We supply training lines to technical schools, where students learn pick-and-place on a bench. We need a three-axis desktop robot arm with a suction cup and a photoelectric sensor to stand beside our small conveyor.

1. Carry 0.5 kg on the cup, out to at least 290 mm from the turning axis.
2. Pick from and place on the bench surface anywhere from 210 to 250 mm from that axis.
3. Turn through at least 240°, and run every driven axis at 100° a second with the load on.
4. Keep the load level at every position.
5. Return to a taught point within 1 mm, from whichever side it is approached.
6. Stand free, without screws or clamps, on the line's 160 mm square station pads. It must not tip with the full load at full reach.
7. Weigh no more than 5 kg, since students carry it between benches.
8. Run from our 12 V, 60 W adapter, which has a 5.5 x 2.5 mm barrel plug.
9. Take the cup holder (M10 x 1) and the diffuse sensor (M18 x 1) that our other stations use.
10. Have start, pause and stop buttons on the arm, and be taught from a phone. Stop must end all motion within half a second and leave the load held up.
11. Work indoors in dry classrooms, with its mechanism open to view and repairable with hand tools.

We expect to sell 300 a year. It is a middle-priced product: cost counts, but a school must get years of use from it.

The maker is a small equipment builder with its own machining and assembly. Subcontractors cover casting, moulding, sheet metal, printing, plating, welding and circuit boards, and catalogue parts can be bought freely.

The designer's answer:

**What half a kilo at full stretch asks**

I set the links at 135 mm from shoulder to elbow and 160 mm from elbow to wrist, with the cup 42 mm ahead of the wrist pin. With the upper arm 67.5° forward, the cup reaches 135 sin 67.5° + 160 + 42 = 327 mm. At bench height it covers about 187 to 277 mm.

A level tool carries its load as if it hung at the wrist pin. I estimate 0.20 kg for the forearm and 0.11 kg for the tool. The shoulder then sees 0.81 kg x 9.81 x 0.125 m = 0.99 N m, or about 1.1 N m with the upper arm. The forearm axis sees 0.61 x 9.81 x 0.16 = 0.96 N m, also about 1.1 N m with its own weight.

**Keeping the motors off the arm**

A motor at the elbow is the simple layout. A geared stepper that can lift the forearm weighs 0.47 kg, which adds 0.47 x 9.81 x 0.125 = 0.58 N m at the shoulder, and the shoulder must then hold up the forearm's 1.1 N m as well. The total of 2.8 N m is more than the same drive gives even at standstill.

Both arm drives therefore sit on the shoulder axis, facing each other on two 5 mm aluminium cheeks. One turns the upper arm. The other turns a 40 mm crank, and a 135 mm rod carries its motion to a lever in the forearm.

Each arm drive is a NEMA 17 stepper with a 10:1 planetary reducer. It gives 1.6 N m at 120° a second and holds 2.64 N m, which leaves 0.5 N m for acceleration.

**A level cup without a fourth motor**

A wrist servo would need another driver, and its weight would hang where tipping is worst. Two rod parallelograms hold the tool level instead: upright to rocker at the elbow, then rocker to wrist. Their levers are 42 mm long.

The wrist's lever leans 18° forward. Upright, it would come within 3° of dead centre with the forearm 84° down; leaning, it keeps 20°. The rods carry about 20 N, and their MF95 bearings take 169 N.

The drive rod works harder. The controller keeps the crank at least 16° from the upper arm, so a stall gives 2.64 / (0.040 x sin 16°) = 239 N. Its F695 bearings take 430 N static.

**Folded links and their uneven width**

Two flat plates with spacers would rack sideways when the turret stops. Each link is instead one U-channel of 2.5 mm 6061-T4, with two posts across the open side. The upper arm is 37 mm wide and the forearm 27 mm, so one fits inside the other with 2.5 mm on each side.

A folded width may be 0.3 mm out. The elbow therefore has a brass sleeve, pressed in up to its flange, and a brass bush, pressed in until it clamps the rocker's bearing against the sleeve. They set the stack, and the sheet does not.

**A turret that must not rock**

The load and arm tilt the turret with an estimated 2.25 N m. A single thin ball bearing would rock within its clearance. The floor therefore turns on a 40 x 60 mm needle thrust bearing, a 40 x 52 x 7 ball bearing centres it, and a wave spring pulls it down through that bearing with 160 N. With 31 N of weight, needles start to lift at (160 + 31) x 0.025 / 2 = 2.4 N m. That is a thin margin, and slewing with the load takes most of it. A stronger wave spring must be chosen before release.

The base drive stands on the floor, shaft down, and turns with the turret. Under the plate its 62 mm body would raise the whole arm by about 50 mm. Its shaft is keyed into a hub that a 1 mm stainless torque arm holds to the plate. The leaf gives sideways, so the shaft does not fight the bearing. At 1.7 N m it carries 1.7 / 0.0545 = 31 N, or 21 MPa in its 1.5 x 1 mm section.

Reaching 100° a second in a quarter second takes about 0.08 kg m² x 7 rad/s² = 0.56 N m. The drive gives 1.2 N m.

Its reducer has at most 5 arcmin of backlash, which moves the cup 327 x 0.00145 = 0.5 mm at full reach. The 15 arcmin of the arm drives would move it 327 x 0.0044 = 1.4 mm. Software could then approach from one side, but that does not meet the request. The finer reducer costs more.

**Standing free on a 160 mm pad**

The plate is 155 mm square, with feet 130 mm apart. The turning axis stands at its centre, so the nearest line of feet is 65 mm away. I estimate the loaded centre of mass at 53 mm, which leaves about 4.4 x 9.81 x 0.012 = 0.5 N m. An axis 9 mm off centre would give the torque arm more room, but leave only about 0.2 N m. Slewing may use 0.15 of that, which is too little beside students. The torque arm is turned instead, so that it stays under the plate.

An aluminium plate would be 0.55 kg lighter and lose 0.55 x 9.81 x 0.065 = 0.35 N m. Stretching it to the pad's 160 mm wins back only about 0.1 N m, so about 0.25 N m would be left, and slewing may use 0.15 of it. The plate, bearing rings, spigot, turret floor and anchor plates are zinc-plated steel.

**Making 300 a year**

This volume does not pay for moulds or stamping dies. Flat pieces are laser-cut, with bearing and dowel holes finished afterwards. The links' windows are milled after folding, because some slots lie too near the bends to be cut in the flat. Hubs, pins and bushes are turned; cheeks, crank and wrist bracket are milled. Covers, caps and the board carrier are printed in PA12. Drives, bearings, pump, valves, switches, sensor and cup holder are bought.

**Air, wires and the stop button**

At -35 kPa, the cup's 23.4 mm lip opening holds 35,000 x 0.00043 = 15 N against the load's 4.9 N. A check valve sits in the hose between pump and vent valve, and the vent valve vents only under current. With a plain hose, or a valve that vents when its current fails, the cup would drop its load with the supply. How long it holds on is to be tested.

The hose and sensor cable run down the far side in three clips, with spare cable coiled under the far motor. The board stands behind the turret with a WiFi module and three plug-in drivers. The windings take 3 x 2 x 0.84² x 5.75 = 24 W. Pump and valve add 4.5 W, and the axes at full running torque (1.2 + 1.6 + 1.6) x 2.1 rad/s = 9 W, so the total is about 38 W, before a few watts in the electronics.

Stop clears a latch. The controller brakes, and after 0.3 s hardware cuts the step signals while the motors keep their current. A broken button ribbon does the same.

**Building and mending it**

The turret bearings go together on the base first, then the floor with its drive. The links and rods are built as one group, which gets the far cheek with its drive and is lowered on to the floor's dowels. The near cheek with its drive slides in last, followed by boards, tool and covers. For service, the elbow caps peel off to show the pin's circlips, the covers unsnap, and driver modules and cables unplug. Pressed-in bearings and bushes would need a press, so the arm is to come with a draw bolt and sleeves, not in the model yet, that do this with spanners. They find no hold behind the wrist's bushes, so the forearm is also sold with its wrist fitted.

**Check against the brief**

The brakes, encoders and second stops that the last paragraph calls for are not yet in the model that follows; they hold up the release.

1. 0.5 kg at 290 mm: met, 327 mm, with about 1.1 N m needed of 1.6.
2. Bench picks from 210 to 250 mm: met, 187 to 277 mm.
3. Turn and speed: 270° met; 100° a second is met on torque, to be tested loaded.
4. Level load: met by the parallelograms; play in the joints and the turret bearing's thin margin are to be tested, the latter with the stronger spring.
5. 1 mm from either side: the base drive's backlash takes 0.5 mm at full reach. The arm's weight takes up that of the arm drives, except at the shoulder near upright, where it is 135 x 0.0044 = 0.6 mm. The joints' play, which comes on top, is to be measured.
6. Free standing: fits the pad. Tipping is to be tested, since slewing may use about 0.15 of the 0.5 N m.
7. Mass: at most 4.5 kg without brakes; to be weighed with them.
8. Supply: met, about 38 W and at most 10 W more for electronics and brakes, through the given plug.
9. Cup holder and sensor: met, clearance holes for M10 and M18.
10. Buttons, phone and stop: the buttons are provided. WiFi module and stop circuit are specified, but not yet laid out on the board; that layout and the software for teaching by phone have to be ready before release. The 0.3 s cut-off and the hold are to be tested.
11. Open and repairable: met for drives, boards, cables and covers, and for the wrist's bushes by changing the forearm. Other pressed-in bearings and bushes stay open until the draw bolt and sleeves are designed. There are no seals, so it stays in dry rooms.

Cost is not worked out, nor is life. Both must be settled before release, life by working out and testing the wear of reducers, bearings, hose and cable over years of school use. Holding the arm up without supply is missed: there are no brakes, so the arm sinks if the supply fails, perhaps on to a hand. Both arm motors must get power-off brakes for well over 1.1 / 10 = 0.11 N m, within the 0.5 kg left and the 4 x 12 - 38 = 10 W that the board's 4 A fuse leaves for them and the electronics. Still to be worked out are a 12 V brake that keeps to this, its room and shaft behind each motor, and its output on the board. Two weak spots also stay open. There are no encoders, so a missed step goes unseen until homing; the motors need them. Shoulder and forearm have a hard stop at one end only; the controller guards the other, but blindly after a missed step, so each needs a second stop.

design.py (build123d, millimetres) builds the pieces and their assembly, and ends with product, the parts list, where each made piece names the folder of its shop programs. Its other words: bodies: what moves as one, the first standing still; joins: how the copies of a body hold; joints: a tree, each at 0 in the pose drawn; stops: copies that meet at the end of a range; loops: pins that close a linkage; couples: gears, screws, belts and cables; followers: pushed along until they touch; springs: their two ends; cables: drawn only; order: each copy with the way it comes from, and how far; show: about six seconds of the product at work; in_place: wound, tied or threaded where it sits; yearly: how many are made in a year; spec: the ratings, loads, sizes and flows of such a product; drives: what moves each axis; tools: tool points with their payload; unit: two parts of one bought reducer or screw. Part 1 of 4:

FILE: design.py
"""Three-axis desktop palletizing arm with a suction cup and a photoelectric sensor."""
import math

from build123d import *


# Axes and pose. Side-view angles are measured from upright, positive toward the rear (+x).
SHOULDER_Z = 119.5
UPPER_LENGTH = 135
FORE_LENGTH, WRIST_DROP = 160, 10
CRANK_R, TAIL_ANGLE = 40, 38
LEVEL_R, LEVEL_ANGLE = 42, -18
BASE_TURN, LEAN, FORE_RISE = -93, 7.5, 1
BASE_RANGE, UPPER_RANGE, FORE_RANGE = [-264, 6], [-75, 10], [-85, 20]

# General sizes
EDGE, LEAD = 0.5, 0.3  # edge chamfer, lead-in chamfer
SLIP, PRESS, END_PLAY = 0.01, 0.02, 0.05
SEAT_GRIP = 0.01  # the flanged bearings' seats are reamed to N7
PILOT_PLAY = 0.04
PITCH = {2: 0.4, 2.5: 0.45, 3: 0.5, 4: 0.7}
CLEAR = {2: 2.4, 2.5: 2.9, 3: 3.4, 4: 4.5}
SINK = {3: 6.72, 4: 8.96}  # ISO 10642 heads
M3_WASHER = (3.2, 7, 0.5)  # ISO 7089
DOWEL_D, DOWEL_L, DOWEL_PROUD = 3, 8, 3  # ISO 2338
DOWEL_SEAT, DOWEL_SLOT_W, DOWEL_SLOT_L, DOWEL_DRILL = 3.02, 3.04, 4, 2.8  # hole and slot that slip over a pair of dowels

# Base. The plate, the rings and the turret's floor are steel: on their weight the robot stands with 0.5 kg at full reach.
FOOT_H, FOOT_TOP_D, FOOT_SOLE_D, FOOT_WEB, FOOT_PITCH = 10, 20, 17, 4, 130
BASE_SIDE, BASE_T, BASE_CORNER = 155, 5, 8
BASE_TOP = FOOT_H + BASE_T
BASE_BORE = 58
HOME_AT, HOME_ANGLE = (26.5, -43.3), 122
PAD_ANGLE, PAD_SCREW_R = 70, (50, 59)
BASE_HUB_D, BASE_HUB_SCREW_R, BASE_HUB_THREAD, BASE_HUB_SET_SCREW = 19, 6.75, 6, 12
TORQUE_ARM_T, TORQUE_ARM_HUB_R, TORQUE_ARM_END_R, LEAF_W, LEAF_L, LEAF_ROOT_R = 1, 11, 4, 1.5, 45, 2

# Turret bearings. The floor turns on a needle thrust bearing, which takes the tilting moment. A 40 x 52 x 7 ball bearing centres it,
# and a wave spring on its outer ring draws the floor down with 160 N, so that 2.25 N m lifts no needle.
RING_D, SEAT_T, CAP_T, RING_SCREW_R, RING_SCREW_START = 76, 4.5, 4, 33.5, 10
SLEW_BORE, SLEW_OD, SLEW_W, SLEW_BALL, SLEW_BALLS = 40, 52, 7, 3, 28
THRUST_BORE, THRUST_OD, THRUST_WASHER_T, NEEDLE_D, NEEDLE_L, NEEDLES = 40.1, 60, 1, 3, 7, 30  # AXK 4060 and AS 4060
WAVE_OD, WAVE_ID, WAVE_T, WAVE_H, WAVE_FREE, WAVES = 51.6, 47, 0.7, 1.8, 2.8, 4
SEAT_PILOT, SEAT_RIM, SEAT_LIP_D, SEAT_LIP_GAP, CAP_BORE, CAP_LIP_T = 4, 2, 48.5, 0.5, 41, 1.5
SPIGOT_FLANGE_D, SPIGOT_FLANGE_T, SPIGOT_NECK_D, SPIGOT_BORE, SPIGOT_PILOT = 43, 2.5, 39.95, 19.6, 2.5
STOP_PIN_D, STOP_PIN_L, STOP_PIN_R, STOP_GROOVE_W, STOP_GROOVE_DEPTH = 4, 16, 33, 5, 3  # ISO 2338
CAP_TOP = BASE_TOP + SEAT_T + CAP_T
SLEW_Z = CAP_TOP - CAP_LIP_T - WAVE_H - SLEW_W

# Turret
FLOOR_Z, FLOOR_T, FLOOR_R, FLOOR_HALF, STRIKER_R, STRIKER_DROP = 28.5, 5, 50, 37.5, 45, 8.8
DECK = FLOOR_Z + FLOOR_T
CHEEK_Y, CHEEK_T, CHEEK_W, CHEEK_H, CHEEK_TOP_W, CHEEK_SIDE_H = 23, 5, 56, 112, 23, 93.5
CHEEK_FOOT_T, CHEEK_SCREW_X, CHEEK_SCREW_Y = 5, 23.5, 32.5
CHEEK_SPARE_H = (21.5, 51.5)
CHEEK_DOWEL_X, NOTCH_W, NOTCH_H, NOTCH_DEPTH = 12, DOWEL_SLOT_W, 5, 4
BLOCK_X, BLOCK_L, BLOCK_Y, BLOCK_W, BLOCK_H = 38, 20, -3, 18, 30
BLOCK_SIDE_HOLES, BLOCK_REAR_HOLE, BLOCK_PAIR, BLOCK_THREAD = (12.5, 25.5), 19, 10, 8
BLOCK_DOWELS, ANCHOR_DOWELS = [(-6.5, -6), (6.5, 6)], [(0, 4.5), (-6, 26)]
BLOCK_SEAT_DEPTH, BLOCK_DRILL_DEPTH = DOWEL_PROUD + 1, DOWEL_PROUD + 2
ANCHOR_EYE_R, ANCHOR_CORNER_R, ARM_SWITCH_Z = 6, 3, 90.7
LEDGE_PROUD, LEDGE_T, LEDGE_RUN, LUG_R, LUG_ROOT, CRANK_STOP_REACH = 2, 3, 19, 3.5, 8, 27

# Geared stepper: NEMA 17 motor (31 screw square, 22 pilot, 5 shaft) on a 10:1 planetary reducer
FRAME, MOTOR_SQUARE, PILOT_D, PILOT_H = 42, 31, 22, 2
OUTPUT_PCD, OUTPUT_THREAD = 32, 8.5
FLANGE_L, GEAR_RING_L, ADAPTER_L, PLUG_SCREW_D = 7, 18, 9, 6.5
FLANGE_SEAM, RING_PIN_D, RING_PIN_INSET, RING_PIN_ANGLE = 3.5, 2, 2.5, 8
REDUCER_L = FLANGE_L + GEAR_RING_L + ADAPTER_L
FRONT_CAP_L, REAR_CAP_L, ARM_STACK, BASE_STACK, CAP_CORNER, STACK_CORNER, REAR_HOLE = 8, 9, 17, 11, 4, 6.5, 8.5
MOTOR_SCREW_SEAT, SOCKET_W, SOCKET_H, MOTOR_PLUG_W, MOTOR_PLUG_H = 2.5, 16, 4.5, 11, 2
GROMMET_W, GROMMET_H, GROMMET_L, GROMMET_PROUD = 9, 4, 4.5, 1.5
SHAFT_D, SHAFT_L, KEY_W, KEY_L, KEY_FROM, KEY_TOP, KEYWAY_TO = 8, 21.5, 2, 14, 6, 4.8, 5  # DIN 6885 key
SHAFT_SHOULDER_D, SHAFT_SHOULDER = 11, 4
BASE_HUB_H = DECK - SHAFT_SHOULDER - FOOT_H
MODULE, SUN_TEETH, PLANET_TEETH, GEAR_FROM, GEAR_W = 0.3, 12, 48, 14, 8.5
RATIO = 2 + 2 * PLANET_TEETH / SUN_TEETH
PLANET_R = MODULE * (SUN_TEETH + PLANET_TEETH) / 2
NOSE_D, NOSE_L, CARRIER_D, CARRIER_T, PLANET_PIN_D, SUN_HUB_D = 38, 3, 28, 3, 4, 12
ROTOR_D, AIR_GAP, MOTOR_SHAFT_D, MOTOR_SHAFT_L, YOKE_D, POLE_W, COIL_END = 22, 0.15, 5, 8.5, 36, 3.5, 2.5
UNIT_BEARING_OD, UNIT_BEARING_W, OUTPUT_BEARINGS = 16, 5, (-3.5, -9.5)  # 688 and 625

# Links: U-channels of 2.5 sheet. The upper arm stands along z from the shoulder, the forearm along -x from the elbow.
SHEET, BEND_R = 2.5, 2.5
FOLD_PLAY = 0.3  # a folded link may be this much wider or narrower; turned bushes and pins set the pivots' stacks
UPPER_HALF, UPPER_DEPTH, UPPER_WEB, UPPER_SIDE = 18.5, 50, (13, 119), (-7, 132)
HEEL_R, HEEL_RUN, HEAD_R, HEAD_BACK = 15.5, 24.5, 30, 11
UPPER_WINDOW_AT, UPPER_WINDOW_L, UPPER_WINDOW_W = (25, 70), 72, 18
WEB_OPENING_L, WEB_OPENING_W, WEB_OPENING_R = 56, 24, 4
UPPER_POSTS = [(3.5, 47.5), (3.5, 92.5)]
FORE_HALF, FORE_TOP, FORE_BELLY, FORE_WEB, FORE_SIDE = 13.5, 48, -2.5, (-120, -24), (-136, -12)
NOSE_AT, NOSE_R, THROAT_X, KNUCKLE_AT, KNUCKLE_R, KNUCKLE_STEP = (-154, -4), 20.5, -123.5, (2, 10), 24, 38.5
FORE_WINDOW_AT, FORE_WINDOW_L, FORE_WINDOW_W = (-77, 23), 92, 20
FORE_POSTS = [(-39.5, 1), (-110, 1)]
POST_D, POST_THREAD = 4.5, 6

# Covers and caps
COVER_WALL, COVER_SKIRT, COVER_EDGE, COVER_CROWN, COVER_CORNER, COVER_SLOT_W = 2.5, 11, 3.5, 5.5, 3, 10
UPPER_COVER_AT, UPPER_COVER_L, UPPER_COVER_SLOT = 69.5, 65, 30
FORE_COVER_AT, FORE_COVER_L, FORE_COVER_SLOT = -70.5, 75, 38
CATCH_L, CATCH_W, CATCH_DOWN, CATCH_PITCH, BARB_L, BARB_H, BARB_LAND, COVER_PLAY = 10, 2.5, 8.5, 46, 8.2, 0.7, 0.4, 0.1
COVER_ROOF = 2  # hollowed to this, so that the roof springs as the barbs ride over the link
ELBOW_CAP_D, ELBOW_CAP_T, ELBOW_CAP_EDGE = 46.5, 4, 1.5
CAP_RECESS_D, CAP_RECESS_H, PEG_HOLE, PEG_L, PEGS = 16.5, 3, 3, 2.2, [(9, 12), (9, -12)]

# Linkage. Bearings: bore, outside, width, flange diameter, flange width.
PIVOT_BEARING = (5, 9, 3, 10.2, 0.6)  # MF95ZZ: 169 N static, against 20 N in the levelling rods
ELBOW_BEARING = (5, 13, 4, 15, 1)  # F695ZZ, in the drive rod too: 430 N static, against 239 N when the drive stalls
ROCKER_BEARING = (8, 12, 3.5, 13.6, 0.8)  # MF128ZZ
SHOULDER_BEARING = (15, 21, 4, 23, 0.8)  # F6702ZZ
PIVOT_SEAT, ELBOW_SEAT, ROCKER_SEAT, SHOULDER_SEAT = (sizes[1] - SEAT_GRIP for sizes in (PIVOT_BEARING, ELBOW_BEARING, ROCKER_BEARING, SHOULDER_BEARING))
PIN_D, GROOVE_D, GROOVE_W, PIN_END, PIN_TIP, CLIP_T = 5, 4.8, 0.7, 0.55, 0.2, 0.6  # DIN 471 circlip
E_GROOVE_D, E_CLIP_D, E_CLIP_T = 4, 9, 0.7  # DIN 6799 clip
LEVER_T, ROD_W, EYE_R, ROD_GAP, COLLAR_D = 3, 7, 6.25, 1.5, 6.2
DRIVE_EYE_R, TAIL_HUB_R = 8, 8
BUSH_BORE, BUSH_LEAD, BUSH_NOSE_D, BUSH_NOSE_L = 5.02, 0.15, 6.6, 0.5
ELBOW_BUSH_D, SLEEVE_FLANGE_D, SLEEVE_FLANGE_T = 9, 11, 1.5
PIVOT_BUSH_D, PIVOT_BUSH_GRIP, PIVOT_BUSH_EDGE, PIVOT_BUSH_PROUD, WRIST_GAP = 7, 0.04, 0.4, 0.2, 2
COLLAR_L, DRIVE_COLLAR_L = (ROD_GAP + LEVER_T + sizes[4] - sizes[2] for sizes in (PIVOT_BEARING, ELBOW_BEARING))
FORE_INSIDE, UPPER_INSIDE = FORE_HALF - SHEET, UPPER_HALF - SHEET
CRANK_Y, ROCKER_Y = LEVER_T - FORE_INSIDE, BLOCK_Y + BLOCK_W / 2  # their faces toward the middle plane
ELBOW_FAR = UPPER_HALF + ELBOW_BEARING[4] - ELBOW_BEARING[2]  # the inner faces of the elbow's bearings; the near one is pressed home on the sleeve
ELBOW_NEAR = ELBOW_FAR + FOLD_PLAY
ROCKER_BEARING_Y = ROCKER_Y - ROCKER_BEARING[4] + ROCKER_BEARING[2]
ELBOW_SLEEVE_L, ELBOW_BUSH_L = FORE_HALF + ROCKER_Y - ROCKER_BEARING[4], ELBOW_FAR - ROCKER_BEARING_Y
TAIL_SCREWS, TAIL_DOWEL_R, TAIL_DOWEL_L = (12, 21), 27.5, 6
ROCKER_HUB_R, ROCKER_CORNER, ROCKER_CORNER_R = 10, (26, 27), 6
HUB_D, HUB_L, HUB_SET_SCREW = 24, 16, 11
HUB_PILOT_D, HUB_PCD = 12, 18
HUB_PILOT_L = CHEEK_Y + CHEEK_T - SHAFT_SHOULDER - UPPER_INSIDE  # it ends on the shaft's shoulder, which sets the arm's place along the axis
CRANK_TO_KEY, FINGER_R, FINGER_TIP, CRANK_SHOULDER_D, CRANK_SHOULDER_H = 126, 44, 3, 16.5, 0.5
CRANK_L = CRANK_Y + UPPER_HALF + SHOULDER_BEARING[4]
CRANK_HUB_L = CRANK_L - SHOULDER_BEARING[2] - CRANK_SHOULDER_H

# Wrist and tool, from the wrist pin
BRACKET_HALF = FORE_INSIDE - WRIST_GAP - PIVOT_BEARING[4]
PIVOT_BUSH_L = WRIST_GAP + SHEET + PIVOT_BUSH_PROUD
BRACKET_FRONT, BRACKET_R, BRACKET_TOP, BRACKET_WEB, EAR_R, EAR_T, EAR_ROOT_R = -30, 9, 5, 7, 6, 3, 3
SLOT_Z, SLOT_H, SLOT_END, CLAMP_X, EAR_PIN_PROUD = -5, 4, -18, -24, 1  # the clamp screw takes 0.6 N m
TOOL_T, TOOL_END_R, CUP_X, SENSOR_X = 3, 13, -42, -70
HOLDER_D, HOLDER_AF, HOLDER_NUT_T, HOLDER_L, STEM_D, STEM_DROP, STEM_HEX_AF, STEM_HEX_L = 10, 14, 3, 12, 6, 20, 12, 8  # M10 x 1
CUP_BORE = 7.2  # its neck is squeezed 12% on the nipple
STROKE, STEM_STOP_D, NIPPLE_D, NIPPLE_L, AIR_BORE = 10, 7, 8, 5, 2
SPRING_D, SPRING_WIRE, SPRING_TURNS = 9, 0.7, 7
CUP_D, CUP_NECK_D, CUP_NECK_L, CUP_FOLD, CUP_WAIST, CUP_H = 25, 14, 7, 12, 15.5, 19
SENSOR_D, SENSOR_BELOW, SENSOR_ABOVE, SENSOR_CAP_L, LENS_T, BOOT_D, BOOT_L, BOOT_X = 18, 21.5, 43, 3, 2, 6, 9, 4  # M18 x 1
SENSOR_NUT_D, SENSOR_NUT_AF, SENSOR_NUT_T = 25, 22, 8

# Microswitch 20 x 10
SWITCH_L, SWITCH_H, SWITCH_T, SWITCH_BELOW, SWITCH_PITCH, SWITCH_HOLE = 19.8, 10.2, 6.4, 2.9, 9.5, 2.35
SWITCH_HINGE, SWITCH_REACH, SWITCH_LIFT, SWITCH_TRAVEL, SWITCH_LEVER_W = (-8.6, 7.6), 16, 12.5, 10.5, 3.6
ROLLER_D, ROLLER_RISE, PLUNGER_X, TERMINALS_X, TERMINAL_L = 4.8, 3.4, -2.5, (-8, 0.8, 8), 6.4

# Pump, valve and their carrier. Carrier and board lie in the y-z plane.
PUMP_AT, PUMP_D, PUMP_Z, PUMP_CAN_L, PUMP_HEAD_L, PUMP_END_D, PUMP_END_L = (34, -40), 24.4, 43, 30, 28, 16, 3
PORT_D, PORT_Z, PORT_REACH, PORT_ANGLE, TIE_Z = 3, 78, 17, -90, (48, 67)
PUMP_TAGS, PUMP_TAG_L = [(1, -6), (5.5, -2.5)], 2.5
VALVE_Y, VALVE_L, VALVE_W, VALVE_H, MANIFOLD_L, NOZZLE_L = 4, 20, 11, 13, 7, 4
CHECK_Y, CHECK_D, CHECK_L = -38, 7, 8
TIE_W, TIE_T, TIE_SLOT, CRADLE_HALF = 2.5, 1, 3.5, 6
HOLDER_X = BLOCK_X + BLOCK_L / 2
HOLDER_T, BOSS_D, BOSS_H, BOSS_PILOT, BOSS_DEPTH = 3.5, 6.5, 14.5, 2.3, 10
HOLDER_OUTLINE = [(-53, 34), (22, 34), (22, 29), (41, 29), (41, 93), (-37, 93), (-37, 72), (-53, 72)]
WIRE_WINDOW_AT, WIRE_WINDOW = (-14, 65), (16, 7)

# Control board, from its middle; y of the robot is its x
BOARD_AT, BOARD_L, BOARD_W, BOARD_T, BOARD_CORNER, BOARD_HOLE = (2, 61), 78, 64, 1.6, 2, 3.2
BOARD_HOLES = [(34.5, 28), (34.5, -28), (-35, 28), (-35, -6)]
BOARD_X = HOLDER_X + HOLDER_T + BOSS_H
DRIVERS_AT = [(17, y) for y in (17, 0, -17)]
DRIVER_L, DRIVER_W, DRIVER_ROWS, PIN_PITCH, SOCKET_STRIP_H, PIN_STRIP_H = 20.3, 15.2, 12.7, 2.54, 8.5, 2.5
XH, PH = (2.5, 5.75, 7, 9.8), (2, 4.5, 6, 8)  # JST series: pitch, depth, header height, mated height
MOTOR_PORTS = [(33, y, 90) for _, y in DRIVERS_AT]
OUTPUT_PORTS = [(-12, -27, 0), (-2.5, -27, 0)]
SWITCH_PORTS = [(x, 27.5, 0) for x in (-24, -16, -8)]
SENSOR_PORT, BUTTON_PORT = (20, 28.5, 0), (2, 14, 270)
JACK_Y, JACK_L, JACK_W, JACK_H, JACK_AXIS, JACK_DEEP, BARREL_D = -18, 14.5, 9, 11, 6.5, 9.5, 5.5  # 5.5 x 2.5 barrel
JACK_SLOTS, JACK_SLOT = [(13.7, 0, 90), (7.7, 0, 90), (10.7, -4.7, 0)], (3, 1)  # from the jack's mouth
POWER_PLUG_D, POWER_PLUG_L, RELIEF_L, FERRITE_D, FERRITE_L, POWER_LEAD_D = 10, 28, 16, 13, 26, 3.6

# Button board, from its middle line
KEYS_Y, KEYS_L, KEYS_FRONT, KEYS_REAR, TAPE_T, TAPE_W = -71.5, 46, -9, 13, 3, 9
KEY_PITCH, KEY_SIDE, KEY_BODY_H, KEY_BUTTON_D, KEY_LOW_H, KEY_HIGH_H, KEY_STEM, KEY_TRAVEL = 14.6, 12, 3.5, 6.8, 4.3, 7.3, 3.8, 0.3
KEY_CAP, KEY_CAP_T, RIBBON_X, RIBBON_PITCH = 12, 2.5, 10.5, 4.5
KEY_LEG, KEY_LEG_PITCH = (0.5, 1, 2.4), (12.5, 5)

# Cables
LINE_D, WIRE_D, PUSH_ON, SLEEVE_D, SLEEVE_OVER = 4, 1.2, 3, 3.4, 2
HANK_AT, HANK_LEAN, HANK_R, HANK_WAIST, HANK_HALF, HANK_STEP, HANK_TURNS = (-17, 76, 56), -20, 14, 8.5, 21, 4.2, 4
P_CLIP_D, P_CLIP_W, P_CLIP_T, P_CLIP_REACH = 8.5, 6, 0.8, 9

LOW = (Align.CENTER, Align.CENTER, Align.MIN)
HIGH = (Align.CENTER, Align.CENTER, Align.MAX)
UNDER = Rot(180, 0, 0)


def polar(radius, angle):
    return radius * math.cos(math.radians(angle)), radius * math.sin(math.radians(angle))


def leaning(radius, angle, origin=(0, 0)):
    """A point of the side view, at an angle from upright."""
    up, back = polar(radius, angle)
    return origin[0] + back, origin[1] + up


def wrap(*circles):
    """The face that a band round the circles (x, y, radius) encloses; they are given anticlockwise."""
    pairs = list(zip(circles, circles[1:] + circles[:1]))
    normals = [math.degrees(math.atan2(b[1] - a[1], b[0] - a[0]) - math.acos((a[2] - b[2]) / math.dist(a[:2], b[:2]))) for a, b in pairs]
    edges = []
    for (a, b), before, after in zip(pairs, normals[-1:] + normals[:-1], normals):
        if a[2]:
            edges.append(Edge.make_circle(a[2], Plane(origin=a[:2]), before, before + (after - before) % 360))
        edges.append(Edge.make_line(*[Vector(*c[:2]) + Vector(*polar(c[2], after)) for c in (a, b)]))
    return Face(Wire(edges))


def rims(shape, diameter, *levels):
    """The round edges of a diameter that lie at the given heights."""
    rounds = shape.edges().filter_by(GeomType.CIRCLE)
    return [e for e in rounds if abs(2 * e.radius - diameter) < 1e-3 and any(abs(e.arc_center.Z - z) < 1e-3 for z in levels)]


def blind_thread(size, depth):
    """A tapped hole, with three pitches of tap drill below the thread."""
    Hole(size / 2, depth)
    Hole((size - PITCH[size]) / 2, depth + 3 * PITCH[size])


def seat(diameter):
    """A reamed hole with a lead-in."""
    CounterSinkHole(diameter / 2, diameter / 2 + LEAD, counter_sink_angle=90)


def dowel_slot(first, second):
    """A short slot for the second of two dowels, which points at the first."""
    with BuildSketch() as slot:
        with Locations(second):
            SlotOverall(DOWEL_SLOT_L, DOWEL_SLOT_W, rotation=math.degrees(math.atan2(second[1] - first[1], second[0] - first[0])))
    return slot.sketch


def dowel_seats(piece, first, second, depth):
    """A reamed hole places the piece and a slot clocks it, whatever the dowels' distance. Both have a lead-in at z = 0."""
    with BuildSketch() as seats:
        with Locations(first):
            Circle(DOWEL_SEAT / 2)
        add(dowel_slot(first, second))
    extrude(seats.sketch, depth, mode=Mode.SUBTRACT)
    chamfer(piece.edges(Select.LAST).group_by(Axis.Z)[0], LEAD)


def keyway(length):
    """The hub's keyway for the reducer's key, toward +x; a set screw on the key takes up its play."""
    Box(KEYWAY_TO, KEY_W, length, align=(Align.MIN, Align.CENTER, Align.MIN), mode=Mode.SUBTRACT)


def circlip_grooves(*starts):
    for start in starts:
        with BuildSketch(Plane.XY.offset(start)) as groove:
            Circle(PIN_D)
            Circle(GROOVE_D / 2, mode=Mode.SUBTRACT)
        extrude(groove.sketch, GROOVE_W, mode=Mode.SUBTRACT)


EAR_AT = leaning(LEVEL_R, LEVEL_ANGLE)
E_CLIP_Y = ROCKER_Y - COLLAR_L - PIVOT_BEARING[2] - END_PLAY
ANCHOR_EYE = (LEVEL_R - BLOCK_X, SHOULDER_Z - DECK)
ANCHOR_SWITCH_HOLES = [(k * SWITCH_PITCH / 2, ARM_SWITCH_Z - DECK) for k in (-1, 1)]
WRIST_ROD_L = math.hypot(FORE_LENGTH, WRIST_DROP)
FORE_BORES = [((0, 0), ELBOW_BUSH_D), ((-FORE_LENGTH, -WRIST_DROP), PIVOT_BUSH_D)]
OUTPUT_SCREWS = [polar(OUTPUT_PCD / 2, 45 + 90 * k) for k in range(4)]
HUB_SCREWS = [polar(HUB_PCD / 2, 45 + 90 * k) for k in range(4)]
RING_SCREWS = [polar(RING_SCREW_R, RING_SCREW_START + 120 * k) for k in range(3)]
BASE_HUB_SCREWS = [polar(BASE_HUB_SCREW_R, 45 + 90 * k) for k in range(4)]
PAD_SCREWS = [polar(radius, PAD_ANGLE) for radius in PAD_SCREW_R]
FEET = [(i * FOOT_PITCH / 2, j * FOOT_PITCH / 2) for i in (-1, 1) for j in (-1, 1)]
HOME_SCREWS = [(HOME_AT[0] + x, HOME_AT[1] + y) for x, y in (polar(k * SWITCH_PITCH / 2, HOME_ANGLE) for k in (-1, 1))]
CHEEK_SCREWS = [(i * CHEEK_SCREW_X, j * CHEEK_SCREW_Y) for j in (-1, 1) for i in (-1, 1)]
BLOCK_SCREWS = [(BLOCK_X + k * BLOCK_PAIR / 2, BLOCK_Y) for k in (-1, 1)]
CHEEK_DOWELS = [(i * CHEEK_DOWEL_X, j * (CHEEK_Y + NOTCH_DEPTH - DOWEL_D / 2)) for j in (-1, 1) for i in (-1, 1)]
FLOOR_DOWELS = [(BLOCK_X + x, BLOCK_Y + y) for x, y in BLOCK_DOWELS]
HOLDER_SCREWS = [(BLOCK_Y + k * BLOCK_PAIR / 2, DECK + BLOCK_REAR_HOLE) for k in (-1, 1)]
BOSSES = [(BOARD_AT[0] + x, BOARD_AT[1] + y) for x, y in BOARD_HOLES]
PLUG_SCREWS = [Rot(0, 0, 90 * k) * Location((FRAME / 2, 0, ADAPTER_L / 2 - REDUCER_L), (0, 90, 0)) for k in range(4)]
MOTOR_SCREWS = [(i * MOTOR_SQUARE / 2, j * MOTOR_SQUARE / 2) for i in (-1, 1) for j in (-1, 1)]

# End stops
# Each is met just before its home switch's lever bottoms. The turret's groove lies evenly about the front.
STOP_PIN_AT = polar(STOP_PIN_R, 180 + sum(BASE_RANGE) / 2 - BASE_TURN)
STOP_GROOVE_HALF = (BASE_RANGE[1] - BASE_RANGE[0]) / 2 - math.degrees((STOP_GROOVE_W - STOP_PIN_D) / 2 / STOP_PIN_R)
ANCHOR_SHOULDER = (-BLOCK_X, ANCHOR_EYE[1])
FINGER_EDGE = CRANK_TO_KEY - 90 - TAIL_ANGLE - FORE_RISE - FORE_RANGE[1] - math.degrees(math.acos((HUB_D / 2 - FINGER_TIP) / FINGER_R))
CRANK_STOP = tuple(sum(parts) for parts in zip(ANCHOR_SHOULDER, polar((HUB_D + DOWEL_D) / 2, FINGER_EDGE), polar(CRANK_STOP_REACH, FINGER_EDGE + 90)))


# ---------------------------------------------------------------- base and turret


def make_base_plate():
    with BuildPart() as plate:
        with BuildSketch():
            RectangleRounded(BASE_SIDE, BASE_SIDE, BASE_CORNER)
            Circle(BASE_BORE / 2, mode=Mode.SUBTRACT)
        extrude(amount=BASE_T)
        chamfer(plate.edges().group_by(Axis.Z)[-1], EDGE)
        with Locations(*FEET, *RING_SCREWS):
            Hole(3 / 2)
        with Locations(*PAD_SCREWS):
            Hole(2.5 / 2)
        with Locations(*HOME_SCREWS):
            Hole(2 / 2)
    return plate.part


def make_base_hub():
    """Two set screws, on the key and a quarter turn from it, lock it on the base drive's shaft."""
    with BuildPart() as hub:
        Cylinder(BASE_HUB_D / 2, BASE_HUB_H, align=LOW)
        Hole(SHAFT_D / 2)
        chamfer(rims(hub, BASE_HUB_D, 0, BASE_HUB_H) + rims(hub, SHAFT_D, BASE_HUB_H), LEAD)
        keyway(BASE_HUB_H)
        with Locations(*[Pos(*at) * UNDER for at in BASE_HUB_SCREWS]):
            blind_thread(3, BASE_HUB_THREAD)
        with Locations(*[Rot(0, 0, turn) * Location((BASE_HUB_D / 2, 0, BASE_HUB_SET_SCREW), (0, 90, 0)) for turn in (0, 90)]):
            Hole(4 / 2, BASE_HUB_D / 2 - 2)
    return hub.part


def make_torque_arm():
    """It holds the base hub against turning; its leaf gives sideways, so that only the turret's bearing centres the shaft."""
    leaf_x, reach = sum(PAD_SCREW_R) / 2, LEAF_L + 2 * TORQUE_ARM_END_R
    with BuildPart() as arm:
        with BuildSketch() as outline:
            add(wrap((0, 0, TORQUE_ARM_HUB_R), (leaf_x, -reach, TORQUE_ARM_END_R)))
            with Locations((leaf_x, 0)):
                Rectangle(LEAF_W, reach, align=(Align.CENTER, Align.MAX))
                SlotCenterToCenter(PAD_SCREW_R[1] - PAD_SCREW_R[0], 2 * TORQUE_ARM_END_R)
            fillet([v for v in outline.vertices() if abs(abs(v.X - leaf_x) - LEAF_W / 2) < 1e-3 and -reach < v.Y < 0], LEAF_ROOT_R)
            with Locations(*BASE_HUB_SCREWS):
                Circle(CLEAR[3] / 2, mode=Mode.SUBTRACT)
            with Locations(*[(radius, 0) for radius in PAD_SCREW_R]):
                Circle(CLEAR[2.5] / 2, mode=Mode.SUBTRACT)
        extrude(amount=TORQUE_ARM_T)
    return arm.part


def make_bearing_seat():
    """One pilot enters the plate, the other the cap. The bearing's outer ring slides in the bore, clear of the lip."""
    top, pilot = SEAT_T + SEAT_RIM, BASE_BORE - PILOT_PLAY
    with BuildPart() as ring:
        Cylinder(RING_D / 2, SEAT_T, align=LOW)
        with Locations((0, 0, top)):
            Cylinder(pilot / 2, top + SEAT_PILOT, align=HIGH)
            Hole(SLEW_OD / 2 + SLIP, BASE_TOP + top - SLEW_Z + SEAT_LIP_GAP)
        Hole(SEAT_LIP_D / 2)
        chamfer(rims(ring, RING_D, SEAT_T) + rims(ring, pilot, -SEAT_PILOT, top), EDGE)
        chamfer(rims(ring, SLEW_OD + 2 * SLIP, top), LEAD)
        with Locations(*RING_SCREWS):
            Hole(CLEAR[3] / 2)
        with Locations(STOP_PIN_AT):
            Hole(CLEAR[4] / 2)
    return ring.part


def make_bearing_cap():
    """The wave spring bears under its lip, and the thrust bearing lies on top."""
    with BuildPart() as cap:
        Cylinder(RING_D / 2, CAP_T, align=LOW)
        Hole(CAP_BORE / 2)
        Hole(BASE_BORE / 2, CAP_T - CAP_LIP_T)
        chamfer(rims(cap, RING_D, 0, CAP_T), EDGE)
        chamfer(rims(cap, BASE_BORE, 0), LEAD)
        with Locations(*RING_SCREWS):
            Hole(CLEAR[3] / 2)
        with Locations(STOP_PIN_AT):
            Hole(STOP_PIN_D / 2)
    return cap.part


def make_turret_spigot():
    """The ball bearing is pressed on down to its flange, where the wave spring keeps it; its neck guides the thrust bearing."""
    top = SPIGOT_FLANGE_T + FLOOR_Z - SLEW_Z
    with BuildPart() as spigot:
        Cylinder(SPIGOT_FLANGE_D / 2, SPIGOT_FLANGE_T, align=LOW)
        Cylinder((SLEW_BORE + SEAT_GRIP) / 2, SPIGOT_FLANGE_T + SLEW_W, align=LOW)
        Cylinder(SPIGOT_NECK_D / 2, top, align=LOW)
        Cylinder((PILOT_D - PILOT_PLAY) / 2, top + SPIGOT_PILOT, align=LOW)
        Hole(SPIGOT_BORE / 2)
        chamfer(rims(spigot, SPIGOT_NECK_D, top), EDGE)
        chamfer(rims(spigot, PILOT_D - PILOT_PLAY, top + SPIGOT_PILOT) + rims(spigot, SPIGOT_BORE, top + SPIGOT_PILOT), LEAD)
        with Locations(*[Pos(*at) * UNDER for at in OUTPUT_SCREWS]):
            CounterSinkHole(CLEAR[4] / 2, SINK[4] / 2, counter_sink_angle=90)
    return spigot.part


def make_turret_floor():
    with BuildPart() as floor:
        with BuildSketch():
            Circle(FLOOR_R)
            Rectangle(2 * FLOOR_R + 2, 2 * FLOOR_HALF, mode=Mode.INTERSECT)
        extrude(amount=FLOOR_T)
        Hole(PILOT_D / 2)
        chamfer(rims(floor, PILOT_D, 0, FLOOR_T), LEAD)
        with BuildSketch():  # the groove for the stop pin
            with BuildLine(mode=Mode.PRIVATE) as track:
                CenterArc((0, 0), STOP_PIN_R, 180 - STOP_GROOVE_HALF, 2 * STOP_GROOVE_HALF)
            SlotArc(track.edge(), STOP_GROOVE_W)
        extrude(amount=STOP_GROOVE_DEPTH, mode=Mode.SUBTRACT)
        with Locations(*CHEEK_DOWELS, *FLOOR_DOWELS):
            Hole(DOWEL_D / 2)
        with Locations(*OUTPUT_SCREWS):
            Hole(CLEAR[4] / 2)
        with Locations(*CHEEK_SCREWS):
            Hole(4 / 2)
        with Locations((-STRIKER_R, 0)):
            Hole(3 / 2)
        with Locations(*[Pos(*at) * UNDER for at in BLOCK_SCREWS]):
            CounterSinkHole(CLEAR[3] / 2, SINK[3] / 2, counter_sink_angle=90)
    return floor.part


def cheek_outline():
    half = [(CHEEK_W / 2, 0), (CHEEK_W / 2, CHEEK_SIDE_H), (CHEEK_TOP_W / 2, CHEEK_H)]
    with BuildSketch() as outline:
        Polygon(*half, *[(-x, y) for x, y in reversed(half)], align=None)
    return outline.sketch


def make_cheek():
    """Its inner face lies on z = 0 and its sole on y = 0."""
    axis = SHOULDER_Z - DECK
    with BuildPart() as cheek:
        extrude(cheek_outline(), CHEEK_T)
        Box(CHEEK_W, CHEEK_FOOT_T, FLOOR_HALF - CHEEK_Y, align=(Align.CENTER, Align.MIN, Align.MIN))
        with BuildSketch():  # notches that slide on to the floor's dowels and bottom on them
            with GridLocations(2 * CHEEK_DOWEL_X, 0, 2, 1):
                SlotOverall(2 * NOTCH_H, NOTCH_W, rotation=90)
        extrude(amount=NOTCH_DEPTH, mode=Mode.SUBTRACT)
        with Locations((0, axis)):
            Hole(PILOT_D / 2)  # for the reducer's pilot
        chamfer(rims(cheek, PILOT_D, CHEEK_T), LEAD)
        with Locations(*[Location((x, axis + y), (180, 0, 0)) for x, y in OUTPUT_SCREWS]):
            CounterSinkHole(CLEAR[4] / 2, SINK[4] / 2, counter_sink_angle=90)
        with Locations(*[(0, height) for height in CHEEK_SPARE_H]):
            Hole(3 / 2)
        with Locations(*[Location((k * CHEEK_SCREW_X, 0, CHEEK_SCREW_Y - CHEEK_Y), (90, 0, 0)) for k in (-1, 1)]):
            Hole(CLEAR[4] / 2)
    return cheek.part


def make_anchor_block():
    with BuildPart() as block:
        Box(BLOCK_L, BLOCK_W, BLOCK_H, align=LOW)
        with Locations(*[Location((0, 0, z), (90, 0, 0)) for z in BLOCK_SIDE_HOLES]):
            Hole(3 / 2)
        with Locations(*[Location((x, 0, z), (90, 0, 0)) for x, z in ANCHOR_DOWELS]):
            Hole(DOWEL_D / 2)
        dowel_seats(block, *BLOCK_DOWELS, BLOCK_SEAT_DEPTH)
        with Locations(*[Pos(*at) * UNDER for at in BLOCK_DOWELS]):
            Hole(DOWEL_DRILL / 2, BLOCK_DRILL_DEPTH)
        with Locations(*[Location((k * BLOCK_PAIR / 2, 0, 0), (180, 0, 0)) for k in (-1, 1)]):
            blind_thread(3, BLOCK_THREAD)
        with Locations(*[Location((BLOCK_L / 2, k * BLOCK_PAIR / 2, BLOCK_REAR_HOLE), (0, 90, 0)) for k in (-1, 1)]):
            blind_thread(3, BLOCK_THREAD)
    return block.part


def make_anchor_plate():
    """The far one carries the levelling pin, the near one two home switches and the crank's stop pin. The upper arm's web stops on both."""
    corner = (ANCHOR_CORNER_R - BLOCK_L / 2, ANCHOR_EYE[1] + ANCHOR_EYE_R - ANCHOR_CORNER_R)
    tip, web = UPPER_DEPTH + LEDGE_PROUD, UPPER_WEB[0]
    with BuildPart() as plate:
        with BuildSketch():
            add(wrap((-BLOCK_L / 2, 0, 0), (BLOCK_L / 2, 0, 0), (*ANCHOR_EYE, ANCHOR_EYE_R), (*corner, ANCHOR_CORNER_R)))
            add(wrap((*CRANK_STOP, LUG_R), (-BLOCK_L / 2, CRANK_STOP[1] - LUG_ROOT, 0), (-BLOCK_L / 2, CRANK_STOP[1] + LUG_ROOT, 0)))
            with Locations(Location(ANCHOR_SHOULDER, -LEAN - UPPER_RANGE[1])):  # the ledge
                Polygon((LEVEL_R, web), (LEVEL_R, web - LEDGE_RUN), (tip, web - LEDGE_T), (tip, web), align=None)
        extrude(amount=LEVER_T)
        with Locations(Pos(*ANCHOR_EYE) * UNDER):
            seat(PIN_D)
        with Locations(*[(0, height) for height in BLOCK_SIDE_HOLES]):
            Hole(CLEAR[3] / 2)
        dowel_seats(plate, *ANCHOR_DOWELS, LEVER_T)
        with Locations(CRANK_STOP):
            Hole(DOWEL_D / 2)
        with Locations(*ANCHOR_SWITCH_HOLES):
            Hole(CLEAR[2] / 2)
    return plate.part


# ---------------------------------------------------------------- links and linkage


def channel_section(half, depth):
    """A U that opens toward -x, with the outside of its web at x = depth."""
    with BuildSketch() as section:
        for inset, mode in ((0, Mode.ADD), (SHEET, Mode.SUBTRACT)):
            with Locations((depth - inset, 0)):
                RectangleRounded(3 * depth, 2 * (half - inset), BEND_R + SHEET - inset, align=(Align.MAX, Align.CENTER), mode=mode)
    return section.sketch


def make_upper_arm():
    side = UPPER_DEPTH - BEND_R - SHEET
    with BuildPart() as arm:
        with BuildSketch(Plane.XZ):
            add(wrap((0, 0, HEEL_R), (side, UPPER_SIDE[0], 0), (0, HEEL_RUN, 0)))
            Polygon((0, HEEL_RUN), (side, UPPER_SIDE[0]), (side, UPPER_WEB[0]), (UPPER_DEPTH, UPPER_WEB[0]), (UPPER_DEPTH, UPPER_WEB[1]),
                    (side, UPPER_WEB[1]), (side, UPPER_SIDE[1]), (0, UPPER_SIDE[1]), align=None)
            with Locations((HEAD_BACK, UPPER_LENGTH)):
                Circle(HEAD_R)
                with Locations(*PEGS):
                    Circle(PEG_HOLE / 2, mode=Mode.SUBTRACT)
            with Locations(UPPER_WINDOW_AT):
                SlotOverall(UPPER_WINDOW_L, UPPER_WINDOW_W, rotation=90, mode=Mode.SUBTRACT)
            with Locations((0, UPPER_LENGTH)):
                Circle(ELBOW_SEAT / 2, mode=Mode.SUBTRACT)
            with Locations(*UPPER_POSTS):
                Circle(CLEAR[2.5] / 2, mode=Mode.SUBTRACT)
            with Locations(*[(UPPER_DEPTH - CATCH_DOWN, UPPER_COVER_AT + k * CATCH_PITCH / 2) for k in (-1, 1)]):
                SlotOverall(CATCH_L, CATCH_W, rotation=90, mode=Mode.SUBTRACT)
            Circle(HUB_PILOT_D / 2, mode=Mode.SUBTRACT)
        extrude(amount=UPPER_HALF, both=True)
        extrude(channel_section(UPPER_HALF, UPPER_DEPTH), 2 * UPPER_LENGTH, both=True, mode=Mode.INTERSECT)
        with BuildSketch(Plane.YZ.offset(side)):
            with Locations((0, UPPER_COVER_AT)):
                RectangleRounded(WEB_OPENING_W, WEB_OPENING_L, WEB_OPENING_R)
        extrude(amount=BEND_R + SHEET, mode=Mode.SUBTRACT)
        with BuildSketch(Plane.XZ):  # the near side rides on the crank
            Circle(SHOULDER_SEAT / 2)
        extrude(amount=UPPER_HALF, mode=Mode.SUBTRACT)
        with BuildSketch(Plane.XZ):  # the far side is screwed to the hub
            with Locations(*HUB_SCREWS):
                Circle(CLEAR[3] / 2)
        extrude(amount=-UPPER_HALF, mode=Mode.SUBTRACT)
        for at, side_y, size in (((0, UPPER_LENGTH), -1, ELBOW_SEAT), ((0, UPPER_LENGTH), 1, ELBOW_SEAT), ((0, 0), -1, SHOULDER_SEAT)):
            with Locations(Location((at[0], side_y * UPPER_HALF, at[1]), (-90 * side_y, 0, 0))):
                Cone(size / 2, size / 2 + LEAD, LEAD, align=HIGH, mode=Mode.SUBTRACT)
    return arm.part


def make_forearm():
    side = FORE_TOP - BEND_R - SHEET
    with BuildPart() as arm:
        with BuildSketch(Plane.XZ):
            add(wrap((*NOSE_AT, NOSE_R), (THROAT_X, FORE_BELLY, 0), (FORE_SIDE[0], side, 0)))
            add(wrap((*KNUCKLE_AT, KNUCKLE_R), (FORE_SIDE[1], KNUCKLE_STEP, 0)))
            Polygon((THROAT_X, FORE_BELLY), (FORE_SIDE[1], FORE_BELLY), (FORE_SIDE[1], side), (FORE_WEB[1], side), (FORE_WEB[1], FORE_TOP),
                    (FORE_WEB[0], FORE_TOP), (FORE_WEB[0], side), (FORE_SIDE[0], side), align=None)
            with Locations(FORE_WINDOW_AT):
                SlotOverall(FORE_WINDOW_L, FORE_WINDOW_W, mode=Mode.SUBTRACT)
            for at, size in FORE_BORES:
                with Locations(at):
                    Circle(size / 2, mode=Mode.SUBTRACT)
            with Locations(*FORE_POSTS):
                Circle(CLEAR[2.5] / 2, mode=Mode.SUBTRACT)
            with Locations(*[(FORE_COVER_AT + k * CATCH_PITCH / 2, FORE_TOP - CATCH_DOWN) for k in (-1, 1)]):
                SlotOverall(CATCH_L, CATCH_W, mode=Mode.SUBTRACT)
        extrude(amount=FORE_HALF, both=True)
        extrude(Plane.ZY * channel_section(FORE_HALF, FORE_TOP), 2 * FORE_LENGTH, both=True, mode=Mode.INTERSECT)
        with BuildSketch(Plane.XZ):  # the tail lever's screws and dowel, on the near side
            with Locations(*[leaning(r, TAIL_ANGLE) for r in TAIL_SCREWS]):
                Circle(CLEAR[3] / 2)
            with Locations(leaning(TAIL_DOWEL_R, TAIL_ANGLE)):
                Circle(DOWEL_D / 2)
        extrude(amount=FORE_HALF, mode=Mode.SUBTRACT)
        for (x, z), size in FORE_BORES:
            with Locations(*[Location((x, side_y * FORE_HALF, z), (-90 * side_y, 0, 0)) for side_y in (-1, 1)]):
                Cone(size / 2, size / 2 + LEAD, LEAD, align=HIGH, mode=Mode.SUBTRACT)
    return arm.part


def post(length):
    with BuildPart() as bar:
        Cylinder(POST_D / 2, length)
        chamfer(bar.edges().filter_by(GeomType.CIRCLE), LEAD)
        with Locations((0, 0, length / 2), Location((0, 0, -length / 2), (180, 0, 0))):
            blind_thread(2.5, POST_THREAD)
    return bar.part


def make_upper_post():
    return post(2 * UPPER_INSIDE)


def make_fore_post():
    return post(2 * FORE_INSIDE)


def make_arm_hub():
    top = HUB_L + HUB_PILOT_L
    with BuildPart() as hub:
        Cylinder(HUB_D / 2, HUB_L, align=LOW)
        Cylinder((HUB_PILOT_D - PILOT_PLAY) / 2, top, align=LOW)
        Hole(SHAFT_D / 2)
        chamfer(rims(hub, HUB_D, 0, HUB_L), EDGE)
        chamfer(rims(hub, HUB_PILOT_D - PILOT_PLAY, top) + rims(hub, SHAFT_D, top), LEAD)
        keyway(top)
        with Locations(*HUB_SCREWS):
            Hole(3 / 2)
        with Locations(Location((HUB_D / 2, 0, HUB_SET_SCREW), (0, 90, 0))):
            Hole(3 / 2, HUB_D / 2)
    return hub.part


def make_crank():
    """The keyway points to +x and the finger that trips the home switch to -x."""
    pin = polar(CRANK_R, -CRANK_TO_KEY)
    with BuildPart() as crank:
        extrude(wrap((0, 0, HUB_D / 2), (-FINGER_R, 0, FINGER_TIP), (*pin, EYE_R)), LEVER_T)
        with Locations((0, 0, LEVER_T)):
            Cylinder(HUB_D / 2, CRANK_HUB_L - LEVER_T, align=LOW)
        Cylinder(CRANK_SHOULDER_D / 2, CRANK_HUB_L + CRANK_SHOULDER_H, align=LOW)
        Cylinder((SHOULDER_BEARING[0] + SEAT_GRIP) / 2, CRANK_L, align=LOW)
        Hole(SHAFT_D / 2)
        chamfer(rims(crank, SHOULDER_BEARING[0] + SEAT_GRIP, CRANK_L) + rims(crank, SHAFT_D, CRANK_L), LEAD)
        keyway(CRANK_L)
        with Locations(Pos(*pin) * UNDER):
            seat(PIN_D)
        with Locations(Location((HUB_D / 2, 0, CRANK_HUB_L / 2), (0, 90, 0))):
            Hole(3 / 2, HUB_D / 2)
    return crank.part


def make_tail_lever():
    """The elbow sleeve and a dowel locate it and carry its torque; two screws hold it against the forearm's side."""
    with BuildPart() as lever:
        extrude(wrap((0, 0, TAIL_HUB_R), (CRANK_R, 0, EYE_R)), LEVER_T)
        with Locations((0, 0, LEVER_T)):
            seat(ELBOW_BUSH_D)
        with Locations((TAIL_DOWEL_R, 0, LEVER_T)):
            seat(DOWEL_D)
        with Locations(Pos(CRANK_R, 0) * UNDER):
            seat(PIN_D)
        with Locations(*[(r, 0) for r in TAIL_SCREWS]):
            Hole(3 / 2)
    return lever.part


def make_rocker():
    with BuildPart() as rocker:
        extrude(wrap((0, 0, ROCKER_HUB_R), (LEVEL_R, 0, EYE_R), (*ROCKER_CORNER, ROCKER_CORNER_R), (*EAR_AT, EYE_R)), LEVER_T)
        with Locations((0, 0, LEVER_T)):
            seat(ROCKER_SEAT)
        with Locations(Pos(LEVEL_R, 0) * UNDER, (*EAR_AT, LEVER_T)):
            seat(PIN_D)
    return rocker.part


def rod(centres, eye=EYE_R, bore=PIVOT_SEAT):
    with BuildPart() as bar:
        with BuildSketch() as outline:
            Rectangle(centres, ROD_W, align=(Align.MIN, Align.CENTER))
            with Locations((0, 0), (centres, 0)):
                Circle(eye)
            fillet([v for v in outline.vertices() if abs(abs(v.Y) - ROD_W / 2) < 1e-3], EYE_R)
        extrude(amount=LEVER_T)
        with Locations((0, 0, LEVER_T), (centres, 0, LEVER_T)):
            seat(bore)
    return bar.part


def make_drive_rod():
    return rod(UPPER_LENGTH, DRIVE_EYE_R, ELBOW_SEAT)


def make_arm_rod():
    return rod(UPPER_LENGTH)


def make_wrist_rod():
    return rod(WRIST_ROD_L)


def collar_pin(collar, bearing_sizes):
    """Its collar stands on the lever's face at z = 0; the rod's bearing sits above the collar."""
    grip = collar + bearing_sizes[2]
    tail = END_PLAY + GROOVE_W + PIN_END
    with BuildPart() as pin:
        with Locations((0, 0, -LEVER_T - tail)):
            Cylinder((PIN_D - SLIP) / 2, LEVER_T + grip + 2 * tail, align=LOW)
        chamfer(pin.edges().filter_by(GeomType.CIRCLE), PIN_TIP)
        Cylinder((PIN_D + PRESS) / 2, LEVER_T + END_PLAY, align=HIGH)
        Cylinder(COLLAR_D / 2, collar, align=LOW)
        circlip_grooves(grip + END_PLAY, -LEVER_T - END_PLAY - GROOVE_W)
    return pin.part


def make_drive_pin():
    return collar_pin(DRIVE_COLLAR_L, ELBOW_BEARING)


def make_rod_pin():
    return collar_pin(COLLAR_L, PIVOT_BEARING)


def through_pin(half):
    """A pin with a circlip beyond each end of its grip."""
    with BuildPart() as pin:
        Cylinder((PIN_D - SLIP) / 2, 2 * (half + END_PLAY + GROOVE_W + PIN_END))
        chamfer(pin.edges().filter_by(GeomType.CIRCLE), LEAD)
        circlip_grooves(half + END_PLAY, -half - END_PLAY - GROOVE_W)
    return pin.part


def make_elbow_pin():
    return through_pin((ELBOW_NEAR + ELBOW_FAR) / 2 + ELBOW_BEARING[2])


def make_wrist_pin():
    return through_pin(FORE_HALF + PIVOT_BUSH_PROUD)


def make_ear_pin():
    """Pressed into the near ear up to its head, at +z; an E-clip keeps the rod's eye against the bush in the far ear."""
    end = BRACKET_HALF + EAR_PIN_PROUD
    with BuildPart() as pin:
        Cylinder((PIN_D - SLIP) / 2, 2 * end)
        with Locations((0, 0, end)):
            Cylinder((PIN_D + PRESS) / 2, EAR_T + EAR_PIN_PROUD, align=HIGH)
            Cylinder(COLLAR_D / 2, EAR_PIN_PROUD, align=HIGH)
        chamfer(pin.edges().group_by(Axis.Z)[0] + pin.edges().group_by(Axis.Z)[-1], LEAD)
        with BuildSketch(Plane.XY.offset(-E_CLIP_Y)):
            Circle(PIN_D)
            Circle(E_GROOVE_D / 2, mode=Mode.SUBTRACT)
        extrude(amount=E_CLIP_T + END_PLAY, mode=Mode.SUBTRACT)
    return pin.part


def make_pivot_bush():
    """Pressed into its wall until it meets the bearing's inner ring, whatever the wall's place."""
    with BuildPart() as bush:
        Cylinder((PIVOT_BUSH_D + PIVOT_BUSH_GRIP) / 2, PIVOT_BUSH_L, align=LOW)
        Hole(BUSH_BORE / 2)
        chamfer(rims(bush, PIVOT_BUSH_D + PIVOT_BUSH_GRIP, 0, PIVOT_BUSH_L), PIVOT_BUSH_EDGE)
        chamfer(rims(bush, BUSH_BORE, 0, PIVOT_BUSH_L), BUSH_LEAD)
    return bush.part


def make_elbow_sleeve():
    """Pressed into the forearm's near side up to its flange, at z = 0; it centres the tail lever and reaches the rocker's bearing."""
    nose = ELBOW_NEAR - FORE_HALF
    with BuildPart() as sleeve:
        Cylinder((ELBOW_BUSH_D - PRESS) / 2, ELBOW_SLEEVE_L, align=LOW)
        Cylinder((ELBOW_BUSH_D + PRESS) / 2, SHEET, align=LOW)
        Cylinder(SLEEVE_FLANGE_D / 2, SLEEVE_FLANGE_T, align=HIGH)
        Cylinder(BUSH_NOSE_D / 2, nose, align=HIGH)
        Hole(BUSH_BORE / 2)
        chamfer(rims(sleeve, ELBOW_BUSH_D - PRESS, ELBOW_SLEEVE_L) + rims(sleeve, BUSH_BORE, -nose, ELBOW_SLEEVE_L), BUSH_LEAD)
    return sleeve.part


def make_elbow_bush():
    """Pressed through the forearm's far side until its shoulder, at z = 0, clamps the rocker's bearing against the sleeve."""
    spigot = ROCKER_BEARING[2] - END_PLAY
    with BuildPart() as bush:
        Cylinder((ELBOW_BUSH_D + PRESS) / 2, ELBOW_BUSH_L - BUSH_NOSE_L, align=LOW)
        chamfer(rims(bush, ELBOW_BUSH_D + PRESS, 0), BUSH_LEAD)
        Cylinder(BUSH_NOSE_D / 2, ELBOW_BUSH_L, align=LOW)
        Cylinder((ROCKER_BEARING[0] - SLIP) / 2, spigot, align=HIGH)
        Hole(BUSH_BORE / 2)
        chamfer(rims(bush, ROCKER_BEARING[0] - SLIP, -spigot), LEAD)
        chamfer(rims(bush, BUSH_BORE, -spigot, ELBOW_BUSH_L), BUSH_LEAD)
    return bush.part

# ---------------------------------------------------------------- wrist


def bracket_outline():
    """The wrist bracket's side view, about the wrist pin."""
    front = EAR_AT[0] - EAR_R
    with BuildSketch() as outline:
        add(wrap((0, 0, BRACKET_R), (*EAR_AT, EAR_R), (front, -BRACKET_R, 0)))
        Polygon((BRACKET_FRONT, -BRACKET_R), (0, -BRACKET_R), (0, BRACKET_TOP), (BRACKET_FRONT, BRACKET_TOP), align=None)
        fillet(outline.vertices().sort_by_distance((front, BRACKET_TOP))[0], EAR_ROOT_R)
    return outline.sketch


def make_wrist_bracket():
    with BuildPart() as bracket:
        extrude(bracket_outline(), BRACKET_HALF, both=True)
        with Locations((0, 0, BRACKET_HALF), Pos(0, 0, -BRACKET_HALF) * UNDER):
            seat(PIVOT_SEAT)
        with Locations((*EAR_AT, BRACKET_HALF)):
            seat(PIN_D)
        with Locations(Pos(*EAR_AT, -BRACKET_HALF) * UNDER):  # the far ear takes a bush
            CounterSinkHole(PIVOT_BUSH_D / 2, PIVOT_BUSH_D / 2 + LEAD, BRACKET_HALF, counter_sink_angle=90)
        with Locations((SLOT_END, SLOT_Z)):  # the slot for the tool plate
            Box(-BRACKET_FRONT, SLOT_H, 2 * BRACKET_HALF, align=(Align.MAX, Align.MIN, Align.CENTER), mode=Mode.SUBTRACT)
        with Locations((0, BRACKET_WEB)):  # the gap between the ears
            Box(2 * LEVEL_R, LEVEL_R, 2 * (BRACKET_HALF - EAR_T), align=(Align.CENTER, Align.MIN, Align.CENTER), mode=Mode.SUBTRACT)
        with Locations(Location((CLAMP_X, BRACKET_TOP, 0), (-90, 0, 0))):
            Hole(3 / 2, BRACKET_TOP - SLOT_Z - SLOT_H)
    return bracket.part


def make_tool_plate():
    with BuildPart() as plate:
        with BuildSketch():
            add(wrap((SENSOR_X, 0, TOOL_END_R), (BRACKET_FRONT, -BRACKET_HALF, 0), (SLOT_END, -BRACKET_HALF, 0), (SLOT_END, BRACKET_HALF, 0), (BRACKET_FRONT, BRACKET_HALF, 0)))
            with Locations((SENSOR_X, 0)):
                Circle((SENSOR_D + 0.5) / 2, mode=Mode.SUBTRACT)  # for M18 x 1
            with Locations((CUP_X, 0)):
                Circle((HOLDER_D + 0.5) / 2, mode=Mode.SUBTRACT)  # for M10 x 1
        extrude(amount=TOOL_T)
    return plate.part


# ---------------------------------------------------------------- printed pieces and boards


def link_cover(half, length, slot):
    """It runs along z and lies on the link's web at y = 0."""
    outer, inner = half + COVER_WALL, half + COVER_PLAY
    with BuildPart() as cover:
        with BuildSketch() as section:
            with BuildLine():
                Polyline((-outer, COVER_EDGE), (-outer, -COVER_SKIRT), (outer, -COVER_SKIRT), (outer, COVER_EDGE))
                ThreePointArc((outer, COVER_EDGE), (0, COVER_CROWN), (-outer, COVER_EDGE))
            make_face()
            fillet(section.vertices().group_by(Axis.Y)[-1], COVER_CORNER)
        extrude(amount=length / 2, both=True)
        fillet([e for e in cover.edges() if abs(abs(e.center().Z) - length / 2) < 1e-3 and e.center().Y > 1 - COVER_SKIRT], COVER_WALL / 2)
        with BuildSketch():
            RectangleRounded(2 * inner, 3 * COVER_SKIRT, BEND_R + SHEET, align=(Align.CENTER, Align.MAX))
        extrude(amount=length, both=True, mode=Mode.SUBTRACT)
        with BuildSketch(Plane.XZ):
            SlotOverall(slot, COVER_SLOT_W, rotation=90)
        extrude(amount=-COVER_CROWN - 1, mode=Mode.SUBTRACT)
        with BuildSketch():
            with BuildLine():
                wide, eaves = half - COVER_ROOF, (COVER_EDGE + COVER_CROWN) / 2 - COVER_ROOF - 0.2
                Polyline((-wide, eaves), (-wide, -BEND_R), (wide, -BEND_R), (wide, eaves))
                ThreePointArc((wide, eaves), (0, COVER_CROWN - COVER_ROOF), (-wide, eaves))
            make_face()
        extrude(amount=length / 2 - COVER_WALL, both=True, mode=Mode.SUBTRACT)
        ledge, foot = CATCH_W / 2 - COVER_PLAY - CATCH_DOWN, -CATCH_W / 2 - CATCH_DOWN
        for k in (-1, 1):  # barbs that snap into the link's sides; a fingernail under the skirt frees them
            with BuildSketch(Plane.XY.offset(k * CATCH_PITCH / 2)):
                Polygon((inner - BARB_H, ledge), (inner - BARB_H, ledge - BARB_LAND), (inner, foot), (inner, ledge), align=None)
                mirror(about=Plane.YZ)
            extrude(amount=BARB_L / 2, both=True)
    return cover.part


def make_upper_cover():
    return link_cover(UPPER_HALF, UPPER_COVER_L, UPPER_COVER_SLOT)


def make_fore_cover():
    return link_cover(FORE_HALF, FORE_COVER_L, FORE_COVER_SLOT)


def make_elbow_cap():
    with BuildPart() as cap:
        Cylinder(ELBOW_CAP_D / 2, ELBOW_CAP_T, align=LOW)
        fillet(rims(cap, ELBOW_CAP_D, ELBOW_CAP_T), ELBOW_CAP_EDGE)
        with Locations((-HEAD_BACK, 0)):
            Hole(CAP_RECESS_D / 2, CAP_RECESS_H)
        with Locations(*PEGS):
            Cylinder(PEG_HOLE / 2 - 0.1, PEG_L, align=HIGH)
        chamfer(rims(cap, PEG_HOLE - 0.2, -PEG_L), LEAD)
    return cap.part


def make_board_carrier():
    """Its front face lies on z = 0; the pump's cradle is in front, the board's bosses behind."""
    pump_y, pump_z = PUMP_AT[1], PUMP_AT[0] - HOLDER_X
    with BuildPart() as carrier:
        with BuildSketch() as outline:
            Polygon(*HOLDER_OUTLINE, align=None)
            fillet(outline.vertices(), 2)
            with Locations(WIRE_WINDOW_AT):
                RectangleRounded(*WIRE_WINDOW, 2, mode=Mode.SUBTRACT)
            with Locations(*[(pump_y + k * (CRADLE_HALF + TIE_SLOT / 2), z) for k in (-1, 1) for z in TIE_Z],
                           *[(VALVE_Y, PORT_Z + k * (VALVE_H + TIE_SLOT) / 2) for k in (-1, 1)]):
                Rectangle(TIE_SLOT, TIE_SLOT, mode=Mode.SUBTRACT)
            with Locations(*HOLDER_SCREWS):
                Circle(CLEAR[3] / 2, mode=Mode.SUBTRACT)
        extrude(amount=HOLDER_T)
        with Locations((pump_y, PUMP_Z - 2)):
            Box(2 * CRADLE_HALF, PUMP_CAN_L, 5, align=(Align.CENTER, Align.MIN, Align.MAX))
        with Locations(Location((pump_y, PUMP_Z, pump_z), (-90, 0, 0))):
            Cylinder(PUMP_D / 2, PUMP_CAN_L, align=LOW, mode=Mode.SUBTRACT)
        with Locations(*BOSSES):
            Cylinder(BOSS_D / 2, HOLDER_T + BOSS_H, align=LOW)
        with Locations(*[(*at, HOLDER_T + BOSS_H) for at in BOSSES]):
            Hole(BOSS_PILOT / 2, BOSS_DEPTH)
    return carrier.part
